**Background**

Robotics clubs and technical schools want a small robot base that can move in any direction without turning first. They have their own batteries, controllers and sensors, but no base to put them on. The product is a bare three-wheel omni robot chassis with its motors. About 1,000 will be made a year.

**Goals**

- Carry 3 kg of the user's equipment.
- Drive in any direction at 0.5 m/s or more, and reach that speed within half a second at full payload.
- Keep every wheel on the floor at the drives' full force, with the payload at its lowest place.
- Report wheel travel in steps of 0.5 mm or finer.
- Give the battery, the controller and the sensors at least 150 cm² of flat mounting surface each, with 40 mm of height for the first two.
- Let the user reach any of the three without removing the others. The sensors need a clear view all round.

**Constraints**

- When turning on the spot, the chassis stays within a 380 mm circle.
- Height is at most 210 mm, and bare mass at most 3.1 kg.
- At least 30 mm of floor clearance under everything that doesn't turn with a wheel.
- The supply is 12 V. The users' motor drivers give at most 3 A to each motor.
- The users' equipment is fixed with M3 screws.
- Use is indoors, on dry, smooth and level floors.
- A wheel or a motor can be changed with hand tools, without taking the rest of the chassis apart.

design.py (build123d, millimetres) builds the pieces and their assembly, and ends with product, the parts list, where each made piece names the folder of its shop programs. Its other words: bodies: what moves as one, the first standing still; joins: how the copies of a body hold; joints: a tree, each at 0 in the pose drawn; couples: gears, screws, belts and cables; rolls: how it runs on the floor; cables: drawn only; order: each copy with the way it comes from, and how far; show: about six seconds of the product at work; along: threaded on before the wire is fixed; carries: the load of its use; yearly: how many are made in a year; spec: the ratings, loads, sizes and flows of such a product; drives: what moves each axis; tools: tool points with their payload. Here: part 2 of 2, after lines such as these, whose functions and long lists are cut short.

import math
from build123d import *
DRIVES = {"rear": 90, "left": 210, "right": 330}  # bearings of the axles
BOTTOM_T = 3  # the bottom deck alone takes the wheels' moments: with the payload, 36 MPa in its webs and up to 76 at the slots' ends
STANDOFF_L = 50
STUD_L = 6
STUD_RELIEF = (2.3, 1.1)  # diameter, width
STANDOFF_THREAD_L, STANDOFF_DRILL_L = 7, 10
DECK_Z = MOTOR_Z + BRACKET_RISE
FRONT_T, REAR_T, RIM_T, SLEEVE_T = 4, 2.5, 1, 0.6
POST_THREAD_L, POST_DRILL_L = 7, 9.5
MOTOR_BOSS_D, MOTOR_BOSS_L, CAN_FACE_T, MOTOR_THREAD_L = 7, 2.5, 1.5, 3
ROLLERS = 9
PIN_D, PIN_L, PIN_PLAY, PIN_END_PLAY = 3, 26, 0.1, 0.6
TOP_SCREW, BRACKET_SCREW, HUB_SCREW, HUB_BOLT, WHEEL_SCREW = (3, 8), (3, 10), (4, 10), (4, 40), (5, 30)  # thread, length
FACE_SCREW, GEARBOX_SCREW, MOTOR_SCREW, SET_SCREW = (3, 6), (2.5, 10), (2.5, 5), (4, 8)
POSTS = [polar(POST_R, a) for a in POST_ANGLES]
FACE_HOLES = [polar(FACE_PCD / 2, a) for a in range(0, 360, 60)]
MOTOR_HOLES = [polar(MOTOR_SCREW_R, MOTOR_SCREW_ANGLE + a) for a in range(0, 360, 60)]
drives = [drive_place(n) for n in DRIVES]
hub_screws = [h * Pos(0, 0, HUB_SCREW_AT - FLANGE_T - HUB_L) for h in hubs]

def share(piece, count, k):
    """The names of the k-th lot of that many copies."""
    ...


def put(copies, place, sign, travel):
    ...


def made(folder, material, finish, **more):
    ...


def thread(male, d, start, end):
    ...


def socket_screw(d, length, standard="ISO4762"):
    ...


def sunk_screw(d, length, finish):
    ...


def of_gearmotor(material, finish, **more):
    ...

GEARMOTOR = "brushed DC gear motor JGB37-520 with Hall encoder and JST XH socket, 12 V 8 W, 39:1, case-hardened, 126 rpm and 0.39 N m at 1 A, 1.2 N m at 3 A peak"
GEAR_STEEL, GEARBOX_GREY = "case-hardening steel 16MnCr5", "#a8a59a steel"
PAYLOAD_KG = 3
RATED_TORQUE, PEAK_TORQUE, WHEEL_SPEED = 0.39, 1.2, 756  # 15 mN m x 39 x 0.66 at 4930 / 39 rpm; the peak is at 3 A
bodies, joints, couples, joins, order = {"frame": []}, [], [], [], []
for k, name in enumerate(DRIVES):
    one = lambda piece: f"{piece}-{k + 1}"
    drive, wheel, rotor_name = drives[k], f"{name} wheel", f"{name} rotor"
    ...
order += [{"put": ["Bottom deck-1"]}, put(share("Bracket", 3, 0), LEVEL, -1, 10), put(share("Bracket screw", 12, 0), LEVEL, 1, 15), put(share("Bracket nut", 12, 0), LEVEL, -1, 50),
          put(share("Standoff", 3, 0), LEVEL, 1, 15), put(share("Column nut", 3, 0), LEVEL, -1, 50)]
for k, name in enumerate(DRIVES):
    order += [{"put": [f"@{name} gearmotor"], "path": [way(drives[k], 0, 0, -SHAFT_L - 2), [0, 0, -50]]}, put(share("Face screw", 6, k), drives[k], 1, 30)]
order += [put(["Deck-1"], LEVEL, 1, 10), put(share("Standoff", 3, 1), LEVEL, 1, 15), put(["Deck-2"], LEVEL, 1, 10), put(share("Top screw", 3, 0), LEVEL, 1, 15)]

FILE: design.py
for k, name in enumerate(DRIVES):
    order += [put([f"@{name} wheel"], drives[k], 1, 25), put([f"Hub screw-{k + 1}"], hub_screws[k] * Rot(0, 90, 0), 1, 50), put([f"Set screw-{k + 1}"], hub_screws[k] * Rot(90, 0, 0), 1, 50)]

product = {
    "name": "Three-wheel omni robot chassis",
    "yearly": 1000,
    "pieces": {
        "Bottom deck": made("bottom_deck", "stainless steel 304", "black paint"),
        "Deck": made("deck", "stainless steel 304", "black paint"),
        "Standoff": made("standoff", "brass C360", "brass", threads=[
            thread(True, 3, (0, 0, -STUD_RELIEF[1]), (0, 0, -STUD_L)), thread(False, 3, (0, 0, STANDOFF_L), (0, 0, STANDOFF_L - STANDOFF_THREAD_L))]),
        "Bracket": made("bracket", "steel DC01", "black paint"),
        "Hub": made("hub", "aluminium 6061-T6", "aluminium"),
        "Roller carrier": made("roller_carrier", "PA6-GF30", "#55585a plastic"),
        "Retaining plate": made("retaining_plate", "PA6-GF30", "#55585a plastic"),
        "Roller": made("roller", "rubber NR", "black rubber"),
        "Roller sleeve": made("roller_sleeve", "brass C260", "brass"),
        "Front plate": of_gearmotor("zinc", GEARBOX_GREY, threads=[thread(False, 3, (x, y, 0), (x, y, -FRONT_T)) for x, y in FACE_HOLES]),
        "Rear plate": of_gearmotor("zinc", GEARBOX_GREY, threads=[thread(False, 2.5, (x, y, -FRONT_T), (x, y, -FRONT_T - POST_THREAD_L)) for x, y in POSTS]),
        "Gearbox sleeve": of_gearmotor("stainless steel 304", GEARBOX_GREY),
        "Gearbox screw": {**sunk_screw(*GEARBOX_SCREW, "zinc steel"), "bought": GEARMOTOR},
        "Front bush": of_gearmotor("sintered bronze", "bronze"),
        "Rear bush": of_gearmotor("sintered bronze", "bronze"),
        "Gear pin": of_gearmotor("bearing steel 100Cr6", "steel"),
        "Pinion": of_gearmotor(GEAR_STEEL, "steel"),
        "Cluster gear": of_gearmotor(GEAR_STEEL, "steel"),
        "Second cluster gear": of_gearmotor(GEAR_STEEL, "steel"),
        "Third cluster gear": of_gearmotor(GEAR_STEEL, "steel"),
        "Output gear": of_gearmotor(GEAR_STEEL, "steel"),
        "Output shaft": of_gearmotor("stainless steel 420", "steel"),
        "Motor screw": {**sunk_screw(*MOTOR_SCREW, "zinc steel"), "bought": GEARMOTOR},
        "Motor can": of_gearmotor("steel DC01", "zinc steel", grams=39, threads=[thread(False, 2.5, (x, y, 0), (x, y, -MOTOR_THREAD_L)) for x, y in MOTOR_HOLES]),
        "Motor magnet": of_gearmotor("ferrite", "dark grey plastic", grams=7.3),
        "Motor end cap": of_gearmotor("PA6-GF30", "black plastic", grams=3),
        "Motor bush": of_gearmotor("sintered bronze", "bronze"),
        "Motor brush": of_gearmotor("phosphor bronze", "zinc steel", grams=0.2),  # tinned; its tip is carbon
        "Motor rotor": of_gearmotor("electrical steel M400-50A", "copper", grams=29),  # with copper windings and commutator
        "Encoder board": of_gearmotor("FR4", "#dfe3d8 plastic"),
        "Encoder socket": of_gearmotor("PA6", "white plastic", grams=0.9),  # JST S6B-XH-A-1, 3 A; its pins are tinned brass
        "Hall latch": of_gearmotor("bakelite", "black plastic", grams=0.01),
        "Encoder disc": of_gearmotor("PA6", "black plastic", grams=2),
        "Roller pin": {"bought": f"ISO2338 {PIN_D}x{PIN_L}"},
        "Roller washer": {"bought": "push-on retaining washer (clip) for 3 mm shafts, 7 x 0.5", "material": "stainless spring steel 301", "finish": "stainless steel"},
        # Each thread that has no nylon-insert nut is set with medium threadlocker, which is not listed as a join
        "Top screw": socket_screw(*TOP_SCREW),
        "Bracket screw": socket_screw(*BRACKET_SCREW),
        "Bracket nut": {"bought": "ISO4032 M3"},
        "Column nut": {"bought": "ISO4032 M3"},
        "Face screw": sunk_screw(*FACE_SCREW, "blackened steel"),
        "Hub screw": socket_screw(*HUB_SCREW),
        "Set screw": socket_screw(*SET_SCREW, "ISO4026"),
        "Hub bolt": socket_screw(*HUB_BOLT),
        "Lock nut": {"bought": "ISO10511 M4"},
        "Wheel screw": socket_screw(*WHEEL_SCREW),
        "Wheel nut": {"bought": "ISO4032 M5", "finish": "stainless steel"},
    },
    "bodies": bodies,
    "joins": joins,
    "joints": joints,
    "couples": couples,
    "drives": [{"joint": f"{name} wheel", "by": [f"Motor can-{k + 1}", f"Motor rotor-{k + 1}"], "rated": RATED_TORQUE, "peak": PEAK_TORQUE, "speed": WHEEL_SPEED}
               for k, name in enumerate(DRIVES)],
    # Along x the rear wheel rolls at full speed; the other two turn back at half speed and go the rest of the way on their rollers.
    "rolls": {"along": [1, 0, 0], "wheels": [[f"{name} wheel", *share("Roller", 2 * ROLLERS, k)] for k, name in enumerate(DRIVES)]},
    # The payload rides on the bottom deck, where driving can't lift a wheel; braking can, unless each wheel is held to 1.2 N m. The top deck bears as much, but then the controller must keep under 4 m/s2.
    "tools": [{"on": "Bottom deck-1", "at": [0, 0, DECK_Z + BOTTOM_T], "payload_kg": PAYLOAD_KG}],
    "carries": [{"on": ["Deck-2"], "newtons": round(9.81 * PAYLOAD_KG)}],
    # The chassis is bare, without supply, fuse, controller or leads: its electrics end at the three six-way sockets, each good for 3 A.
    # Ways 1 and 2: motor, 12 V from the buyer's H-bridge and pack, 1 A rated, by board tracks to the two soldered terminals.
    # Ways 3 and 4: sensors, 5 V 10 mA from the buyer's controller, to both Hall latches. Ways 5 and 6: channels A and B to its inputs.
    # There is no brake, fan or stop button; the buyer's stop switch and fuse lie in the 12 V rail. Leads go up through the centre holes.
    "cables": [],
    "order": order,
    "show": [{"move": {"roll": 250}, "seconds": 1.5}, {"move": {"roll": -250}, "seconds": 3}, {"move": {"roll": 0}, "seconds": 1.5}],
    "spec": {"grams": 2900, "volts": 12, "loads": [{"joint": f"{name} wheel", "newton_metres": PEAK_TORQUE} for name in DRIVES]},
}
